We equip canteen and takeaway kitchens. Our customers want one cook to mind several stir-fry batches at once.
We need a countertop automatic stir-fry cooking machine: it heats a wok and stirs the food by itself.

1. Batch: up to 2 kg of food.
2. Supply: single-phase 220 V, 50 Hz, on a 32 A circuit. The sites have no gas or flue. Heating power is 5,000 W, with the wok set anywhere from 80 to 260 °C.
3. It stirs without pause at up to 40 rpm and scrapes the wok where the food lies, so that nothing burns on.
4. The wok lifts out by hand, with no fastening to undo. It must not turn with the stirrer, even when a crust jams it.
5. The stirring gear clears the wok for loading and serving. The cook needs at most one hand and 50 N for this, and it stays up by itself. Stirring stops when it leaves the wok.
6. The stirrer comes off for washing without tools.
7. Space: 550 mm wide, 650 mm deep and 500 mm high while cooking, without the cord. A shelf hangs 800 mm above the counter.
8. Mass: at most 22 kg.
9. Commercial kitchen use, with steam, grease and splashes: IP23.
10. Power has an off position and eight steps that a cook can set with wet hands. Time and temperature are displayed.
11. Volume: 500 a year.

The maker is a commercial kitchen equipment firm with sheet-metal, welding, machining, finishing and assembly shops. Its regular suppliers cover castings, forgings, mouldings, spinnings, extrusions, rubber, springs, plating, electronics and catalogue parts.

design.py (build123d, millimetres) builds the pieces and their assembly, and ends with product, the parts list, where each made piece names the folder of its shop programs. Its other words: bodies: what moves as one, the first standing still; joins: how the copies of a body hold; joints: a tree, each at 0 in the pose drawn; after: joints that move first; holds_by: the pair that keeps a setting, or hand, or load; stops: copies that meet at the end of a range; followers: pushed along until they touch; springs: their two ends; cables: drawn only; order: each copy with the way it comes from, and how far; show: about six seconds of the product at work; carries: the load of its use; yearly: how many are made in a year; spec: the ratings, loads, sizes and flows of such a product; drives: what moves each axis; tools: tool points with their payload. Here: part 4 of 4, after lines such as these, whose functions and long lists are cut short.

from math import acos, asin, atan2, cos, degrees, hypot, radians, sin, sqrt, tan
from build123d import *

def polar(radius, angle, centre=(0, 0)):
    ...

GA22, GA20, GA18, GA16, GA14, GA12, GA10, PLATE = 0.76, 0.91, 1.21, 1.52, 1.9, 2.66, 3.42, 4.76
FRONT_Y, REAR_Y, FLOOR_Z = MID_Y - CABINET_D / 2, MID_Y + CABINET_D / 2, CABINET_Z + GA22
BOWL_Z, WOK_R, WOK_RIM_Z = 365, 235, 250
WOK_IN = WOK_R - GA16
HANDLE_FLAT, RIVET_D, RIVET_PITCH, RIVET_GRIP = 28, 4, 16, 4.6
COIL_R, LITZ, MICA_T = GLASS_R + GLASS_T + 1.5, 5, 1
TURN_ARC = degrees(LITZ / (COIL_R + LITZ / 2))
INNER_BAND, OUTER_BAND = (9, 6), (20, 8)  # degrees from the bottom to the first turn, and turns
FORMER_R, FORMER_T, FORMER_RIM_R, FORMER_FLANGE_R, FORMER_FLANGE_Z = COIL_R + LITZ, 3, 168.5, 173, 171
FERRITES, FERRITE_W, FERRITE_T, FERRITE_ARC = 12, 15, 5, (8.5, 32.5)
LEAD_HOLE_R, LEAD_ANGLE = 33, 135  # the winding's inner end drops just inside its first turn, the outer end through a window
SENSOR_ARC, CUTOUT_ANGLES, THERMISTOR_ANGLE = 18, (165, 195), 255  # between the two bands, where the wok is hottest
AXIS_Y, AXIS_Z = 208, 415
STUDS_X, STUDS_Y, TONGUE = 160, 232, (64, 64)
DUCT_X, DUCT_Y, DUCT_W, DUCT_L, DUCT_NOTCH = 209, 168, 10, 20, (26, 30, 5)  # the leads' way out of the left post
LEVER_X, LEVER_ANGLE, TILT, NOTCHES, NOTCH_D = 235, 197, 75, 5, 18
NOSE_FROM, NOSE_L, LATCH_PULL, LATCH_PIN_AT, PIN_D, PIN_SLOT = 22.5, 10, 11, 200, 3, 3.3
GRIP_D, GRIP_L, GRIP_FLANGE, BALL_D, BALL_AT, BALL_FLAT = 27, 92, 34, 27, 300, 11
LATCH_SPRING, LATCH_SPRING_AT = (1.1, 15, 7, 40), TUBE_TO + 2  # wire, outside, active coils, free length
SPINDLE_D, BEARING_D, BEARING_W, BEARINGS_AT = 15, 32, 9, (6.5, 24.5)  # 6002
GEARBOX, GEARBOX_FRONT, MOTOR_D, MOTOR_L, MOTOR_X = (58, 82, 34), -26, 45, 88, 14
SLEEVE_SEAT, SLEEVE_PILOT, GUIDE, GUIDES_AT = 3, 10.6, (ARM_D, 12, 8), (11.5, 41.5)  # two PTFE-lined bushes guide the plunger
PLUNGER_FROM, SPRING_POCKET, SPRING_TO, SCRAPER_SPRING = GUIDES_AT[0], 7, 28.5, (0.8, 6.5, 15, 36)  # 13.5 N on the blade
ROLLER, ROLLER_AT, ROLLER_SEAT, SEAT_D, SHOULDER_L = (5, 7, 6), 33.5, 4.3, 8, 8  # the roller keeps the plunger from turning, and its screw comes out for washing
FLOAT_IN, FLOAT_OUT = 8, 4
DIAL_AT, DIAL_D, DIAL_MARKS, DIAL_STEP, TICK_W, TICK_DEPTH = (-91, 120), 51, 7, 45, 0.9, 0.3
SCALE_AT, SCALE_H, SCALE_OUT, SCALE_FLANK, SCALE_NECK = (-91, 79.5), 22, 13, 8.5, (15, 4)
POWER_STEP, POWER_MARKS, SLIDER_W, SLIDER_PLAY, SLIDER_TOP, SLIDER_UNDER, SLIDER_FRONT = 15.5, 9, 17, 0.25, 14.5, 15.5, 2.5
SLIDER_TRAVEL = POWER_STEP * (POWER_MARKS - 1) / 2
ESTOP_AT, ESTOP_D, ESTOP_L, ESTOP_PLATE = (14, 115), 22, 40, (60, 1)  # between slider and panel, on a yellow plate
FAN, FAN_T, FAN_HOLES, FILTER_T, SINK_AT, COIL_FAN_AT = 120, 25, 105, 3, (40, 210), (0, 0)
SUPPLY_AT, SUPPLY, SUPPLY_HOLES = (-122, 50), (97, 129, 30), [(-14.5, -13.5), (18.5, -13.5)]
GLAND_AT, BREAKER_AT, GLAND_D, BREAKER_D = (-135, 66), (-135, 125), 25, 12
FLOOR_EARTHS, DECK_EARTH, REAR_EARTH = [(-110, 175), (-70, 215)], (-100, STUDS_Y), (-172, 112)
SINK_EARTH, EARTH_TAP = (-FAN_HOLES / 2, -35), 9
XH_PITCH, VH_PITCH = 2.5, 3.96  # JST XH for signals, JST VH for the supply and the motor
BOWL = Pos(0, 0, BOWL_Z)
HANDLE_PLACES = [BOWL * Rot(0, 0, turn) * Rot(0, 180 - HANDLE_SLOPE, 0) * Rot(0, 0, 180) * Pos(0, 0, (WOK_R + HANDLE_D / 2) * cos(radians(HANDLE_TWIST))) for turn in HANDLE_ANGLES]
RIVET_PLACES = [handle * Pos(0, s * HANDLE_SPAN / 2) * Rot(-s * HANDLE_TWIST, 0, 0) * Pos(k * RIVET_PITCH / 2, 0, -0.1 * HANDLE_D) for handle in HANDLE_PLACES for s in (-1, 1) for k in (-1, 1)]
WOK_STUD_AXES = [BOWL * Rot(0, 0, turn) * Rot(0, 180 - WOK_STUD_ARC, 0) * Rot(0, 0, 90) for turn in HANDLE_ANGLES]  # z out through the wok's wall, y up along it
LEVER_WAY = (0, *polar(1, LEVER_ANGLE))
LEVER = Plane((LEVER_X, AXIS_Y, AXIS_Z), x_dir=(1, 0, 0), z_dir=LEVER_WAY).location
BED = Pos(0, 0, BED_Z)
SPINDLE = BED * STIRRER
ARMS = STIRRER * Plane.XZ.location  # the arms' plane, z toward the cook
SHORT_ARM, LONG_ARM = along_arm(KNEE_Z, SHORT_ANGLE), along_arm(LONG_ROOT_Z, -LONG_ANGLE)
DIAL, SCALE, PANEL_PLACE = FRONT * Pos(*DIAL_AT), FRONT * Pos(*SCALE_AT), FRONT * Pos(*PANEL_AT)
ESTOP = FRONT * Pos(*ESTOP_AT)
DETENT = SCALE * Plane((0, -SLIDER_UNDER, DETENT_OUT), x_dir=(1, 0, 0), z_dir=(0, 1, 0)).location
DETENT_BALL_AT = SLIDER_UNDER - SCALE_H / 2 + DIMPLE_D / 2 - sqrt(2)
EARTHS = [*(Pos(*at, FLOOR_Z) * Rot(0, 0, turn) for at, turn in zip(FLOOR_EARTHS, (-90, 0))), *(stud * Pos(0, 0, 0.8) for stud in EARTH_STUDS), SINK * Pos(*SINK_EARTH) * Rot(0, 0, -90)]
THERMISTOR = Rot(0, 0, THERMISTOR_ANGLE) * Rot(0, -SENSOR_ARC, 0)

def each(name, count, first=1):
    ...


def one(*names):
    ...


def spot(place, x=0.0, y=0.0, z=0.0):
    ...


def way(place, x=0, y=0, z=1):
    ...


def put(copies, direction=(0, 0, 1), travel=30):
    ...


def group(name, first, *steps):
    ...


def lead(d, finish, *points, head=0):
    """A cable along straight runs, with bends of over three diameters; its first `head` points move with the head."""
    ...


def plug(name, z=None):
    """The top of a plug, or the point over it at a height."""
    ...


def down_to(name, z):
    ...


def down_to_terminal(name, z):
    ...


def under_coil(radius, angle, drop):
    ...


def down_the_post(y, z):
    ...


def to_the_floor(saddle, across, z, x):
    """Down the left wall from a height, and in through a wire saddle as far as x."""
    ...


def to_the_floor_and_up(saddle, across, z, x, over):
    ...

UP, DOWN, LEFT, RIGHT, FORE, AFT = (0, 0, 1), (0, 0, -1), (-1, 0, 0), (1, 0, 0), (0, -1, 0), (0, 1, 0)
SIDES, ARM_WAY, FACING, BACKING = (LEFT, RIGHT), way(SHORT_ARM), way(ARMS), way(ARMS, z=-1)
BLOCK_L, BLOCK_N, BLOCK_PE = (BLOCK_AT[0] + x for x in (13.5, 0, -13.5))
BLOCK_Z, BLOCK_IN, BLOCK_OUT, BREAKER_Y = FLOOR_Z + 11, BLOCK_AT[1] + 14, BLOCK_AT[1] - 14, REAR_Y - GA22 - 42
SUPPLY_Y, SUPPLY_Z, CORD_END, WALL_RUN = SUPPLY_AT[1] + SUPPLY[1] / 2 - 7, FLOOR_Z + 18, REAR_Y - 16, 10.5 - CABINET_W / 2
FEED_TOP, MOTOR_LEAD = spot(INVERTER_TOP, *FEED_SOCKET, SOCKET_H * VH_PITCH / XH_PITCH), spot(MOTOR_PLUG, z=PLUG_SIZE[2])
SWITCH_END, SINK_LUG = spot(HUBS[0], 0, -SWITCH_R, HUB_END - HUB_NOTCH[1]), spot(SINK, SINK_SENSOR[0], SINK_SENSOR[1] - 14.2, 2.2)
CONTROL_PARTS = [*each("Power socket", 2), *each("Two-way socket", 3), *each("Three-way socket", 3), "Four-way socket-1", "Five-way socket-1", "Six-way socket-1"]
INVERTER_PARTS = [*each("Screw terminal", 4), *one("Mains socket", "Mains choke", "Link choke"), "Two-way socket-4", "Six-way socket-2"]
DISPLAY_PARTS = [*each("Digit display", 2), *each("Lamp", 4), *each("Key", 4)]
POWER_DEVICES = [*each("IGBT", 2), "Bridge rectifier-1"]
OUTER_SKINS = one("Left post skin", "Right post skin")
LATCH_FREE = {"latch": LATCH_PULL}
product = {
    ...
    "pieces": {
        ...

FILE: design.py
        **{name: {"bought": size, "finish": "stainless steel"} for size, names in {
            f"RIVET {RIVET_D}x{RIVET_GRIP}": ("Rivet",),
            "ISO7380 M3x4": ("Supply screw",), "ISO7380 M3x6": ("Display screw", "Control screw", "Thermistor screw"), "ISO7380 M5x8": ("Earth screw",),
            "ISO7380 M3x8": ("Pillar screw",), "ISO7380 M3x12": ("Side blade screw", "Scale screw", "Device screw"), "ISO7380 M3x16": ("Floor blade screw",), "ISO7380 M3x20": ("Pivot screw", "Inverter screw"),
            "ISO7380 M4x8": ("Hood screw with thread lock", "Rear screw", "Floor screw"), "ISO7380 M4x12": ("Cap screw", "Block screw"), "ISO7380 M5x12": ("Clamp screw with thread lock",), "ISO7380 M5x60": ("Motor screw",),
            "ISO4762 M4x35": ("Fan screw",), "ISO4762 M4x40": ("Boss screw",), "ISO4762 M6x35": ("Pinch screw",), "ISO10642 M3x10": ("Scale cap screw",), "ISO4026 M4x12": ("Knob screw",),
            "ISO10511 M4": ("Fan nut", "Block nut"), "ISO7040 M5": ("Former nut", "Earth nut"), "ISO7040 M6": ("Post nut",), "ISO4035 M10x0.75": ("Potentiometer nut",),
            "ISO7089 M5": ("Former washer",), "ISO7089 M10": ("Latch washer",),
            "STUD M5x12": ("Floor earth stud",), "STANDOFF M3x10": ("Floor standoff",),
            "ISO2338 6x12": ("Stop pin",), "ISO2338 4x16": ("Coupling pin",), "ISO2338 5x22": ("Drive pin",), "ISO2338 4x12": ("Boss dowel",),
            "MAGNET 4x3": ("Head magnet",), "MAGNET 4x2": ("Slider magnet",)}.items() for name in names},
    },
    "bodies": {
        "frame": [],
        "head": [*one("Cross shaft", "Magnet ring", "Head magnet", "Thrust plug", "Lever collar", "Lever rod", "Rod screw with thread lock", "Latch pin", "Latch spring", "Ball knob", "Head chassis", "Head hood", "Head nose",
                      "Spindle housing", "Circlip", "Lip seal", "Gearmotor case", "Motor plug"),
                 *each("Hood nut", 4), *each("Slot cover", 2), *each("Hood screw with thread lock", 4), *each("Shaft clamp", 2), *each("Pinch screw", 2), *each("Locating screw with thread lock", 2),
                 *each("Clamp screw with thread lock", 4), *each("Bearing outer ring", 2), *each("Motor screw", 4)],
        "latch": one("Latch nose", "Latch tube", "Grip", "Latch washer"),
        "stirrer": [*one("Spindle", "Gearmotor output", "Coupling pin", "Drip shield", "Drive pin", "Stem", "Thumb screw", "Sleeve", "Scraper spring", "Long arm", "Blade fork", "Side blade", "Pivot screw"),
                    *each("Bearing inner ring", 2), *each("Plunger bush", 2), *each("Blade holder", 2), *each("Side blade spacer", 3), *each("Side blade screw", 2), *each("Blade nut", 3)],
        "scraper": [*one("Plunger", "Guide roller", "Guide screw", "Stirrup fork", "Stirrup", "Blade carrier", "Floor blade", "Blade backing"),
                    *each("Floor blade spacer", 2), *each("Floor blade screw", 2), *each("Floor blade nut", 2)],
        "knob": one("Potentiometer shaft", "Speed knob", "Knob screw"),
        "slider": one("Power slider", "Slider magnet", "Detent case"),
        "detent": one("Detent ball"),
    },
    "joins": [
        # TIG seams and stud welds of cabinet, posts, head and stirrer
        *[["Deck-1", other, "weld"] for other in (*one("Seat ring", "Rear ledge", "Cross channel", "Front panel"), *each("Side panel", 2), *each("Former stud", 4))],
        *[[side, other, "weld"] for side in each("Side panel", 2) for other in one("Front panel", "Cross channel")],
        *[[f"Foot plate-{k}", other, "weld"] for k in (1, 2, 3, 4) for other in (f"Side panel-{(k + 1) // 2}", f"Weld nut-{k}")],
        *[[f"Side panel-{k}", nut, "weld"] for k in (1, 2) for nut in (*each("Rear nut", 2, 2 * k - 1), *each("Floor nut", 3, 3 * k - 2))],
        *[[sheet, stud, "weld"] for sheet, stud in zip(one("Cross channel", "Rear panel"), each("Welded earth stud", 2))],
        *[["Seat ring-1", fork, "weld"] for fork in each("Seat fork", 2)],  # TIG, closed all round, on a copper backing that keeps the gasket's face flat
        *[["Wok-1", stud, "weld"] for stud in each("Wok stud", 2)],  # by capacitor discharge, which leaves the cooking face smooth
        *[["Front panel-1", standoff, "weld"] for standoff in each("Weld standoff", 4)],
        *[["Head chassis-1", cover, "weld"] for cover in each("Slot cover", 2)],
        *[[skin, f"{other}-{k}", "weld"] for k in (1, 2) for skin in (f"Inner post skin-{k}", OUTER_SKINS[k - 1]) for other in ("Post rim", "Post foot")],
        *[[*one(a, b), "weld"] for a, b in (("Head hood", "Head nose"), ("Latch nose", "Latch tube"), ("Stem", "Sleeve"), ("Stem", "Long arm"), ("Long arm", "Blade fork"),
                                            ("Plunger", "Stirrup fork"), ("Stirrup fork", "Stirrup"), ("Stirrup", "Blade carrier"), ("Blade backing", "Blade carrier"), ("Blade backing", "Stirrup"))],
        *[[f"Post stud-{k + 1}", f"Post foot-{k // 4 + 1}", "press"] for k in range(8)],
        *[[f"{a}-{k}", b.format(k), "press"] for k in (1, 2) for a, b in (("Tilt bush", "Hub-{}"), ("Bearing inner ring", "Spindle-1"), ("Plunger bush", "Sleeve-1"), ("Boss dowel", "Hub-2"))],
        *[[nut, "Head chassis-1", "press"] for nut in each("Hood nut", 4)],
        *[[post, "Floor panel-1", "press"] for post in (*each("Floor standoff", 4), *each("Floor earth stud", 2))],
        *[[saddle, "Floor panel-1", "snap"] for saddle in each("Wire saddle", 2)],
        *[[*one(a, b), "press"] for a, b in (("Stop pin", "Lever boss"), ("Latch pin", "Lever rod"), ("Grip", "Latch tube"),
                                             ("Lip seal", "Spindle housing"), ("Coupling pin", "Gearmotor output"), ("Drip shield", "Spindle"), ("Drive pin", "Spindle"),
                                             ("Pan thermistor", "Coil former"), ("Grommet", "Post foot"))],
        ["Motor plug-1", "Gearmotor case-1", "press"],  # the plug latches in its socket
        *[[clamp, "Cross shaft-1", "clamp"] for clamp in each("Shaft clamp", 2)],
        # heat-resistant silicone at the heater, epoxy in the round seats, acrylic adhesive at the panel
        *[["Coil former-1", other, "glue"] for other in (*one("Inner induction coil", "Outer induction coil"), *each("Ferrite", FERRITES), *each("Thermal cut-out", 2))],
        *[[gasket, "Glass bowl-1", "glue"] for gasket in each("Glass gasket", 2)],
        *[[*one(a, b), "glue"] for a, b in (("Mica shield", "Outer induction coil"), ("Glass gasket", "Seat ring"), ("Head sensor", "Hub"), ("Magnet ring", "Cross shaft"),
                                            ("Head magnet", "Magnet ring"), ("Slider magnet", "Power slider"), ("Detent case", "Power slider"), ("Panel overlay", "Front panel"), ("Panel film", "Panel overlay"))],
        *[[ring, "Spindle housing-1", "glue"] for ring in each("Bearing outer ring", 2)],  # medium retaining compound
        *[[window, "Panel overlay-1", "glue"] for window in each("Display window", 2)],
        *[[part, f"{board} board-1", "solder"] for board, parts in (("Control", CONTROL_PARTS), ("Inverter", INVERTER_PARTS + POWER_DEVICES), ("Display", [*DISPLAY_PARTS, "Four-way socket-2"]), ("Slider", ["Three-way socket-4"])) for part in parts],
        *[[f"Rivet-{k + 1}", other, "stake"] for k in range(8) for other in ("Wok-1", f"Wok handle-{k // 4 + 1}")],
        ["Wok-1", "Seat ring-1", "rests"],
    ],
    "joints": [
        {"name": "latch", "type": "slide", "on": "head", "moves": "latch", "at": spot(LEVER, z=LATCH_PIN_AT), "axis": list(LEVER_WAY), "range": [0, LATCH_PULL]},
        {"name": "tilt", "type": "hinge", "on": "frame", "moves": "head", "at": [0, AXIS_Y, AXIS_Z], "axis": list(LEFT), "range": [0, TILT], "after": LATCH_FREE, "holds_by": one("Latch nose", "Lever boss")},
        {"name": "stir", "type": "hinge", "on": "head", "moves": "stirrer", "at": spot(BED, z=BEARINGS_AT[1] - BEARING_W / 2), "axis": list(DOWN)},  # clockwise from above, both sharp edges leading
        {"name": "scraper float", "type": "slide", "on": "stirrer", "moves": "scraper", "at": spot(SHORT_ARM, z=ROLLER_AT), "axis": ARM_WAY, "range": [-FLOAT_IN, FLOAT_OUT], "after": {**LATCH_FREE, "tilt": TILT}},
        {"name": "speed knob", "type": "hinge", "on": "frame", "moves": "knob", "at": spot(DIAL), "axis": list(AFT), "range": [0, DIAL_STEP * (DIAL_MARKS - 1)], "holds_by": one("Potentiometer shaft", "Potentiometer case")},
        {"name": "power", "type": "slide", "on": "frame", "moves": "slider", "at": spot(SCALE, z=SCALE_FLANK), "axis": list(RIGHT), "range": [-SLIDER_TRAVEL, SLIDER_TRAVEL], "holds_by": one("Detent ball", "Scale bar")},
        {"name": "detent", "type": "slide", "on": "slider", "moves": "detent", "at": spot(DETENT, z=DETENT_BALL_AT), "axis": list(UP), "range": [-0.6, 0]},
    ],
    "followers": [{"joint": "detent", "between": one("Detent ball", "Scale bar"), "toward": 1}],
    "stops": [
        *[{"joint": "tilt", "at": at, "between": one("Lever collar", "Stop pin")} for at in (0, TILT)],
        *[{"joint": "latch", "at": at, "between": one("Latch tube", "Latch pin")} for at in (0, LATCH_PULL)],
        *[{"joint": "scraper float", "at": at, "between": one("Guide roller", "Sleeve")} for at in (-FLOAT_IN, FLOAT_OUT)],
        *[{"joint": "power", "at": s * SLIDER_TRAVEL, "between": ["Power slider-1", cap]} for s, cap in zip((-1, 1), each("Scale cap", 2))],
    ],
    "springs": [
        {"copy": "Latch spring-1", "from": ["latch", spot(LEVER, z=LATCH_SPRING_AT)], "to": ["head", spot(LEVER, z=BALL_AT - BALL_FLAT)]},
        {"copy": "Scraper spring-1", "from": ["stirrer", spot(SHORT_ARM, z=SLEEVE_SEAT)], "to": ["scraper", spot(SHORT_ARM, z=SPRING_TO)]},
    ],
    "drives": [{"joint": "stir", "by": one("Gearmotor case", "Gearmotor output"), "rated": 4, "peak": 8, "speed": 240, "brake": False}],
    "tools": [{"on": "Floor blade-1", "at": spot(ARMS, *polar(WOK_IN - 3, 288, (0, BOWL_Z))), "payload_kg": 2}],  # the batch lies in the wok, and the blades only push it
    "carries": [{"on": ["Wok-1"], "newtons": 20}],
    # Rails: 220 V 23 A from the cord, by the terminal block and the two-pole 30 A breaker, to the inverter board, whose 32 A fuse lies in the live core;
    #   310 V on the inverter's link, which a bleeder empties in seconds; 24 V 4.5 A from the power supply, which is fed through a 2 A fuse on the inverter board; 5 V 0.5 A from the control board's regulator.
    # Coil, 14 turns, 5 kW at 24 kHz and 56 A, lagging by 25 degrees: IGBT half bridge, two 10 mm2 litz leads. A current transformer tells the controller the coil's current and phase,
    #   a voltage transformer the mains; from them come the watts, whether a wok is there, and the quick rise in the resistance of a dry wok, which the pan thermistor follows only slowly.
    #   The gate transformer's driver, on the control board, is fed through both thermal cut-outs, and a latch stops it at 140 A or as soon as one of them opens.
    # Gearmotor, 2.1 A rated and 4 A limit: MOSFET and shunt on the control board, behind a relay that the head sensor holds in; 2 x 0.75 mm2 through the left post and the cross shaft.
    # Emergency stop: both contacts in series in the feed of the gate driver and of the motor relay; after its release the controller waits for the power key.
    # Fans, 0.17 A each: one MOSFET on the control board. The worm needs no brake, and the stirrer no encoder.
    # Inputs of the control board: head sensor, pan thermistor, speed potentiometer, slider board, display board with the power key; the sink thermistor comes by the inverter's lead.
    # All leads from the cabinet reach the floor at its left edge, so it is wired and serviced lying open beside the cabinet like a book; the cord slides in its gland, which is tightened last.
    "cables": [
        # mains cord 3 x 4 mm2 and its cores
        lead(13, "black rubber", (GLAND_AT[0], REAR_Y + 150, 7), (GLAND_AT[0], REAR_Y + 110, 7), (GLAND_AT[0], REAR_Y + 50, GLAND_AT[1]), (GLAND_AT[0], CORD_END, GLAND_AT[1])),
        *[lead(4, colour, (GLAND_AT[0] + (x - BLOCK_N) / 3.3, CORD_END, GLAND_AT[1]), (GLAND_AT[0] + (x - BLOCK_N) / 3.3, CORD_END - 12, GLAND_AT[1]), (x, BLOCK_IN + 12, BLOCK_Z), (x, BLOCK_IN, BLOCK_Z))
          for x, colour in ((BLOCK_L, "brown plastic"), (BLOCK_N, "blue plastic"), (BLOCK_PE, "#8fbf1f plastic"))],
        # from the terminal block to the breaker, and from the breaker to the inverter
        *[lead(4, colour, (x - 4, BREAKER_Y, 115), (x - 4, 230, 115), *to_the_floor("power", across, z, x), (x, BLOCK_OUT, BLOCK_Z))
          for x, across, z, colour in ((BLOCK_L, 3.5, 100, "brown plastic"), (BLOCK_N, 8.5, 92, "blue plastic"))],
        *[lead(4, colour, (x - 4, BREAKER_Y, 135), (x - 4, 230, 135), *to_the_floor_and_up("power", across, z, -98, 140), *down_to_terminal(name, 140))
          for name, x, across, z, colour in (("live", BLOCK_L, -1.5, 112, "brown plastic"), ("neutral", BLOCK_N, -6.5, 120, "blue plastic"))],
        # earth wires to the floor, the deck, the rear panel and the power supply, and from the floor to the heat sink
        lead(4, "#8fbf1f plastic", (BLOCK_PE, BLOCK_OUT, BLOCK_Z - 5), (BLOCK_PE, FLOOR_EARTHS[0][1], BLOCK_Z - 7), spot(EARTHS[0], 0, -16.3, 3)),
        lead(4, "#8fbf1f plastic", spot(EARTHS[2], 0, -16.3, 2.6), (-125, STUDS_Y, 174.5), (-150, STUDS_Y, 150), (WALL_RUN, 210, 120), *to_the_floor_and_up("power", 13.5, 86, BLOCK_PE, 74),
             (BLOCK_PE, BLOCK_OUT + 7, 74), (BLOCK_PE, BLOCK_OUT + 7, FLOOR_Z + 20.5)),
        lead(4, "#8fbf1f plastic", spot(EARTHS[3], 0, -16.3, 2.6), spot(EARTHS[3], 0, 76 - REAR_EARTH[1], 2.6), (REAR_EARTH[0], 250, 76), *to_the_floor_and_up("power", 18.5, 76, BLOCK_PE - 5, 80),
             (BLOCK_PE, BLOCK_IN - 7, 80), (BLOCK_PE, BLOCK_IN - 7, FLOOR_Z + 20.5)),
        lead(2.5, "#8fbf1f plastic", (BLOCK_PE, BLOCK_OUT, BLOCK_Z + 3), (BLOCK_PE, 180, BLOCK_Z + 3), (SUPPLY_AT[0] - 9.5, 150, 72), (SUPPLY_AT[0] - 9.5, SUPPLY_Y, 72), (SUPPLY_AT[0] - 9.5, SUPPLY_Y, SUPPLY_Z)),
        lead(4, "#8fbf1f plastic", spot(EARTHS[1], 0, -16.3, 3), spot(EARTHS[1], 0, -40, 3), spot(EARTHS[4], 0, FLOOR_EARTHS[1][0] - SINK_AT[0] - SINK_EARTH[0], 2.6), spot(EARTHS[4], 0, -16.3, 2.6)),
        # power supply, in and out
        lead(5, "grey plastic", FEED_TOP, (*FEED_TOP[:2], 137), (-116, 185, 134), (SUPPLY_AT[0] - 28.5, SUPPLY_Y, 84), (SUPPLY_AT[0] - 28.5, SUPPLY_Y, SUPPLY_Z)),
        lead(4, "red plastic", (SUPPLY_AT[0] + 19, SUPPLY_Y, SUPPLY_Z), (SUPPLY_AT[0] + 19, SUPPLY_Y, 90), *down_to("supply", 90)),
        # induction coil: both leads and the link between its bands
        lead(6, "white plastic", *under_coil(120, LEAD_ANGLE, 30), *to_the_floor_and_up("power", -12.5, 118, 86, 136), *down_to_terminal("coil a", 136)),
        lead(6, "white plastic", *under_coil(LEAD_HOLE_R + 2, LEAD_ANGLE, 26), (-60, 60, 100), *to_the_floor_and_up("power", -19.5, 106, 104, 146), *down_to_terminal("coil b", 146)),
        lead(LITZ - 0.5, "copper", *[(0, *polar(COIL_R + LITZ / 2, a - 90, (0, BOWL_Z))) for a in (INNER_BAND[0] + INNER_BAND[1] * TURN_ARC, OUTER_BAND[0])]),
        # gearmotor and head sensor
        lead(5, "black rubber", MOTOR_LEAD, (MOTOR_X + 2, AXIS_Y - 24, MOTOR_LEAD[2] - 2), (-6, AXIS_Y - 3, AXIS_Z), (-DUCT_X - 1, AXIS_Y - 5, AXIS_Z), (-DUCT_X - 1, AXIS_Y - 5, AXIS_Z - 50),
             *down_the_post(DUCT_Y - 4, 128), *to_the_floor_and_up("signal", 19, 128, -146, 82), *down_to("motor", 82), head=3),
        lead(2.5, "grey plastic", SWITCH_END, (-DUCT_X - 4, *SWITCH_END[1:]), (-DUCT_X - 4, AXIS_Y + 2, AXIS_Z - 55), *down_the_post(DUCT_Y + 5, 140), (-178, 158, 140), (WALL_RUN, 120, 140),
             *to_the_floor_and_up("signal", 13, 140, plug("head")[0], 72), *down_to("head", 72)),
        # fans, sensors and boards
        lead(3, "black plastic", (COIL_FAN_AT[0] - FAN / 2, -20, 54), (-76, -20, 54), (-102, -50, 66), *down_to("coil fan", 66)),
        lead(3, "black plastic", (SINK_AT[0] - FAN / 2, 170, 46), (-45, 170, 46), (-67, 125, 75), (-67, -25, 75), *down_to("sink fan", 75)),
        lead(4, "grey plastic", plug("control"), plug("control", 126), (-50, 120, 126), (-64, 95, 84), *down_to("inverter", 84)),
        lead(2, "black plastic", SINK_LUG, (SINK_LUG[0], 134, SINK_LUG[2]), (SINK_LUG[0], 134, 120), *down_to("sink", 120)),
        lead(2.5, "white plastic", *[spot(BOWL * THERMISTOR, z=-FORMER_R - drop) for drop in (11.8, 32)], *to_the_floor_and_up("signal", 0, 100, -84, 62), (-78, -120, 62), *down_to("pan", 72)),
        *[lead(2, "red plastic", *under_coil(FORMER_R * sin(radians(SENSOR_ARC)), angle, 24), *to_the_floor_and_up("signal", 6 + 1.6 * dx, 106, 2 * dx - 78, 68), (2 * dx - 78, -110, 68), *[(x + 4 * dx, y, z) for x, y, z in down_to("cut-outs", 68)])
          for angle, dx in zip(CUTOUT_ANGLES, (1.25, -1.25))],
        lead(2, "red plastic", *[(*polar(FORMER_R * sin(radians(SENSOR_ARC)), a), BOWL_Z - (FORMER_R - 1.8) * cos(radians(SENSOR_ARC))) for a in CUTOUT_ANGLES]),
        *[lead(1.4, colour, spot(DIAL, -19, 5 * k, -GA22 - 8), spot(DIAL, WALL_RUN - DIAL_AT[0], 5 * k, -GA22 - 8), *to_the_floor_and_up("signal", 2 * k - 8, DIAL_AT[1] + 5 * k, XH_PITCH * k - 148, 70),
               *[(x + XH_PITCH * k, y, z) for x, y, z in down_to("knob", 70)]) for k, colour in ((-1, "red plastic"), (0, "yellow plastic"), (1, "black plastic"))],
        lead(3, "grey plastic", plug("steps"), (SCALE_AT[0], -203, plug("steps")[2]), (WALL_RUN, -203, plug("steps")[2]), *to_the_floor_and_up("signal", -20, plug("steps")[2], -130, 70), *down_to("slider", 70)),
        lead(2.5, "yellow plastic", spot(ESTOP, z=ESTOP_PLATE[1] - ESTOP_L), (ESTOP_AT[0], -184, ESTOP_AT[1]), (WALL_RUN, -184, 130), *to_the_floor_and_up("signal", -3.2, 130, -64, 62), (-64, -112, 62), *down_to("cut-outs", 64)),
        lead(3.5, "grey plastic", plug("keys"), (plug("keys")[0], -196, plug("keys")[2]), (WALL_RUN, -196, 84), *to_the_floor_and_up("signal", -15, 84, -112, 76), *down_to("display", 76)),
    ],
    # Threads that turn or shake and have no lock nut go in with thread lock: ball knob, and the screws of motor, clamps, hood, boss, knob and heat sink
    # The seat ring is welded in a fixture that centres it from the holes of both posts and holds its forks left and right; last of all the side blade is set to the wok where it runs closest
    # Gearmotor, potentiometer, spring plunger and feet come whole, and the leads are drawn in as each group is built
    "order": [
        {"put": ["Deck-1"]},
        group("seat", "Seat ring-1", put(each("Seat fork", 2))),
        put("@seat"), put("Rear ledge-1"),
        put(["Cross channel-1", *each("Former stud", 4)], DOWN, 50),
        put("Welded earth stud-1", DOWN, 40),

        *[step for k in (1, 2) for step in (group(f"side {k}", f"Side panel-{k}", put([*each("Foot plate", 2, 2 * k - 1), *each("Floor nut", 3, 3 * k - 2)]), put(each("Weld nut", 2, 2 * k - 1)),
                                                    put(each("Rear nut", 2, 2 * k - 1), FORE)), put(f"@side {k}", DOWN, 170))],
        group("front", "Front panel-1", put(each("Weld standoff", 4), AFT)),
        put("@front", DOWN, 170),

        *[put(copy, DOWN, 180) for copy in ("Glass gasket-1", "Glass bowl-1", "Glass gasket-2")],
        group("heater", "Coil former-1", put(each("Ferrite", FERRITES), DOWN, 60), put([*one("Inner induction coil", "Outer induction coil"), *each("Thermal cut-out", 2)], UP, 80),
              put("Pan thermistor-1", way(THERMISTOR)), put("Mica shield-1", UP, 80)),
        put("@heater", DOWN, 180),
        *[put(each(name, 4), DOWN, 40) for name in ("Former spring", "Former washer", "Former nut")],

        put("Potentiometer case-1", AFT), put("Potentiometer shaft-1", FORE), put("Dial-1", FORE), put("Potentiometer nut-1", FORE), put("Speed knob-1", FORE), put("Knob screw-1", DOWN, 16),
        put("Emergency stop plate-1", FORE), put("Emergency stop-1", FORE, 50), put("Emergency stop nut-1", AFT, 50),
        group("detent", "Detent case-1", put("Detent ball-1")),
        group("slider", "Power slider-1", put("Slider magnet-1", AFT)),
        group("scale", "Scale bar-1", put("@slider", RIGHT, 100), put("@detent", DOWN), *[put(f"{name}-{k}", side) for k, side in zip((1, 2), SIDES) for name in ("Scale cap", "Scale cap screw")]),
        put("@scale", FORE),
        put(each("Short spacer", 2), AFT),
        group("slider board", "Slider board-1", put("Three-way socket-4", AFT)),
        put("@slider board", AFT), put(each("Scale screw", 2), AFT),
        group("display", "Display board-1", put(DISPLAY_PARTS, FORE), put("Four-way socket-2", AFT)),
        put("@display", AFT), put(each("Display screw", 4), AFT),
        group("overlay", "Panel overlay-1", put(each("Display window", 2), FORE), put("Panel film-1", FORE)),
        put("@overlay", FORE),

        group("wok", "Wok-1", *[put(f"Wok stud-{k + 1}", way(place)) for k, place in enumerate(WOK_STUD_AXES)],
              *[put(f"Wok handle-{k + 1}", way(place)) for k, place in enumerate(HANDLE_PLACES)], *[put(f"Rivet-{k + 1}", way(place, z=-1)) for k, place in enumerate(RIVET_PLACES)]),
        put("@wok", UP, 100),

        *[step for k, out, inward in ((1, LEFT, RIGHT), (2, RIGHT, LEFT)) for step in (
            group(f"hub {k}", f"Hub-{k}", put(f"Wiper ring-{k}", out, 60), put(f"Tilt bush-{k}", out, 60), put("Head sensor-1" if k == 1 else each("Boss dowel", 2), out, 40)),
            group(f"post {k}", f"Post foot-{k}", put(each("Post stud", 4, 4 * k - 3)), put(f"Post rim-{k}"), put(f"Inner post skin-{k}", inward), put(OUTER_SKINS[k - 1], out), put(f"@hub {k}", inward)))],
        group("bearings", "Spindle-1", put(["Bearing inner ring-1", "Bearing outer ring-1"], DOWN, 60), put(["Bearing inner ring-2", "Bearing outer ring-2"], UP, 40)),
        group("spindle unit", "Spindle housing-1", put("@bearings", UP, 90), put("Circlip-1"), put("Lip seal-1", DOWN, 45), put("Drip shield-1", DOWN, 40)),
        group("gearmotor", "Gearmotor case-1", put("Gearmotor output-1", DOWN, 40), put("Coupling pin-1", way(SPINDLE, 1, 0, 0)), put("Motor plug-1", AFT)),
        group("head", "Head chassis-1", put(each("Slot cover", 2), FORE), put(each("Hood nut", 2), RIGHT, 10), put(each("Hood nut", 2, 3), LEFT, 10), put("@spindle unit", UP, 110), put("@gearmotor", UP, 60), put(each("Motor screw", 4), DOWN, 70),
              put("Drive pin-1", way(SPINDLE, 1, 0, 0)), put(each("Shaft clamp", 2), UP, 100), put(each("Clamp screw with thread lock", 4), DOWN)),
        group("hood", "Head hood-1", put("Head nose-1", FORE)),
        group("magnet ring", "Magnet ring-1", put("Head magnet-1", LEFT)),
        group("boss", "Lever boss-1", put("Stop pin-1", RIGHT)),
        group("latch", "Latch tube-1", put("Latch nose-1", way(LEVER, z=-1))),
        group("floor blade", "Floor blade-1", put(each("Floor blade spacer", 2), FACING)),
        group("scraper", "Plunger-1", put("Stirrup fork-1", ARM_WAY), put("Stirrup-1", ARM_WAY), put("Blade carrier-1", FACING), put("Blade backing-1", BACKING), put("@floor blade", DOWN, 80),
              put(each("Floor blade screw", 2), FACING), put(each("Floor blade nut", 2), BACKING)),
        group("side scraper", "Side blade-1", put(each("Side blade spacer", 3), FACING), put("Blade holder-1", FACING), put("Blade holder-2", BACKING), put(each("Side blade screw", 2), FACING), put(each("Blade nut", 2), BACKING)),
        group("stirrer", "Stem-1", put("Sleeve-1", ARM_WAY), put("Long arm-1", way(LONG_ARM)), put("Blade fork-1", way(LONG_ARM)), *[put(bush, ARM_WAY, 50) for bush in each("Plunger bush", 2)],
              put("Scraper spring-1", ARM_WAY, 60), put("@scraper", ARM_WAY, 55), put("Guide roller-1", BACKING), put("Guide screw-1", BACKING), put("@side scraper", way(LONG_ARM)), put("Pivot screw-1", FACING), put("Blade nut-3", BACKING)),
        group("gantry", "Cross shaft-1", put("@head", LEFT, 260), put(each("Locating screw with thread lock", 2)), put(each("Pinch screw", 2), UP, 45),
              put("@hood", FORE, 310), put(each("Hood screw with thread lock", 2), LEFT), put(each("Hood screw with thread lock", 2, 3), RIGHT),
              put("@post 1", LEFT, 60), put("@post 2", RIGHT, 100), put("@magnet ring", LEFT, 50), put("Post cap-1", LEFT), put(each("Cap screw", 4), LEFT),
              put("Thrust washer-1", RIGHT, 40), put("Lever collar-1", RIGHT, 40), put("Thrust plug-1", RIGHT), put("@boss", RIGHT, 50), put(each("Boss screw", 3), RIGHT, 55),
              put("Lever rod-1", LEVER_WAY, 70), put("Rod screw with thread lock-1", RIGHT), put("@latch", LEVER_WAY, 300), put("Latch pin-1", RIGHT), put("Grip-1", LEVER_WAY, 150),
              *[put(name, LEVER_WAY, 55) for name in one("Latch washer", "Latch spring", "Ball knob")], put("@stirrer", DOWN, 40), put("Thumb screw-1", AFT)),
        put("@gantry", UP, 160),  # both post feet are bedded in food-grade silicone sealant
        put(each("Post backing", 2), DOWN), put(each("Post nut", 8), DOWN), put("Earth lug-3", DOWN), put("Earth nut-3", DOWN),
        {"put": ["Grommet-1"], "path": [[0, 0, -7], [30, 0, 0], [0, 0, -160]]},

        group("rear", "Rear panel-1", put("Welded earth stud-2", FORE), put("Cord gland-1", AFT), put([*one("Gland nut", "Mains breaker"), "Earth lug-4"], FORE), put("Breaker nut-1", AFT), put("Earth nut-4", FORE)),
        put("@rear", DOWN, 170), put(each("Rear screw", 4), AFT),
        group("inverter board", "Inverter board-1", put(INVERTER_PARTS), put(POWER_DEVICES, DOWN)),
        group("inverter", "Heat sink-1", put([*each("Thermal pad", 2), *each("Tall spacer", 4), "Sink thermistor-1", "Earth lug-5"]), put(one("Thermistor screw", "Earth screw")),
              put("@inverter board"), put([*each("Inverter screw", 4), *each("Device screw", 3)])),
        group("control", "Control board-1", put(CONTROL_PARTS)),
        group("floor", "Floor panel-1", put([*each("Floor standoff", 4), *each("Floor earth stud", 2)], DOWN), put([*each("Fan", 2), *each("Earth lug", 2), *one("Power supply", "Terminal block")]),
              put([*each("Pillar", 4), *each("Wire saddle", 2)]), put(each("Pillar screw", 4), DOWN), put(each("Earth nut", 2)), put("@control"), put("@inverter"),
              put(each("Fan filter", 2), DOWN), put([*each("Fan screw", 8), *each("Supply screw", 2), *each("Block screw", 2)], DOWN, 50),
              put([*each("Fan nut", 4), *each("Block nut", 2), *each("Control screw", 4), *each("Pillar screw", 4, 5)])),
        put("@floor", DOWN, 140), put([*each("Floor screw", 6), *each("Foot", 4), *each("Foot sole", 4)], DOWN),
    ],
    "show": [
        {"move": {"power": 2 * POWER_STEP, "speed knob": 3 * DIAL_STEP}, "seconds": 0.6},
        {"move": {"stir": 720}, "seconds": 3, "steady": True},
        {"move": {"speed knob": 0, "power": -SLIDER_TRAVEL, **LATCH_FREE}, "seconds": 0.5},
        {"move": {"tilt": TILT, "scraper float": FLOAT_OUT}, "seconds": 1.4},
        {"move": {"latch": 0}, "seconds": 0.3},
        {"move": LATCH_FREE, "seconds": 0.3},
        {"move": {"tilt": 0, "scraper float": 0}, "seconds": 1.2},
        {"move": {"latch": 0, "power": 0}, "seconds": 0.3},
    ],
    "spec": {"grams": 19500, "size": [None, 580, 455], "volts": 220, "watts": 5000, "ip": 23, "hot": {"Wok-1": 260}, "use": "commercial kitchen"},
}
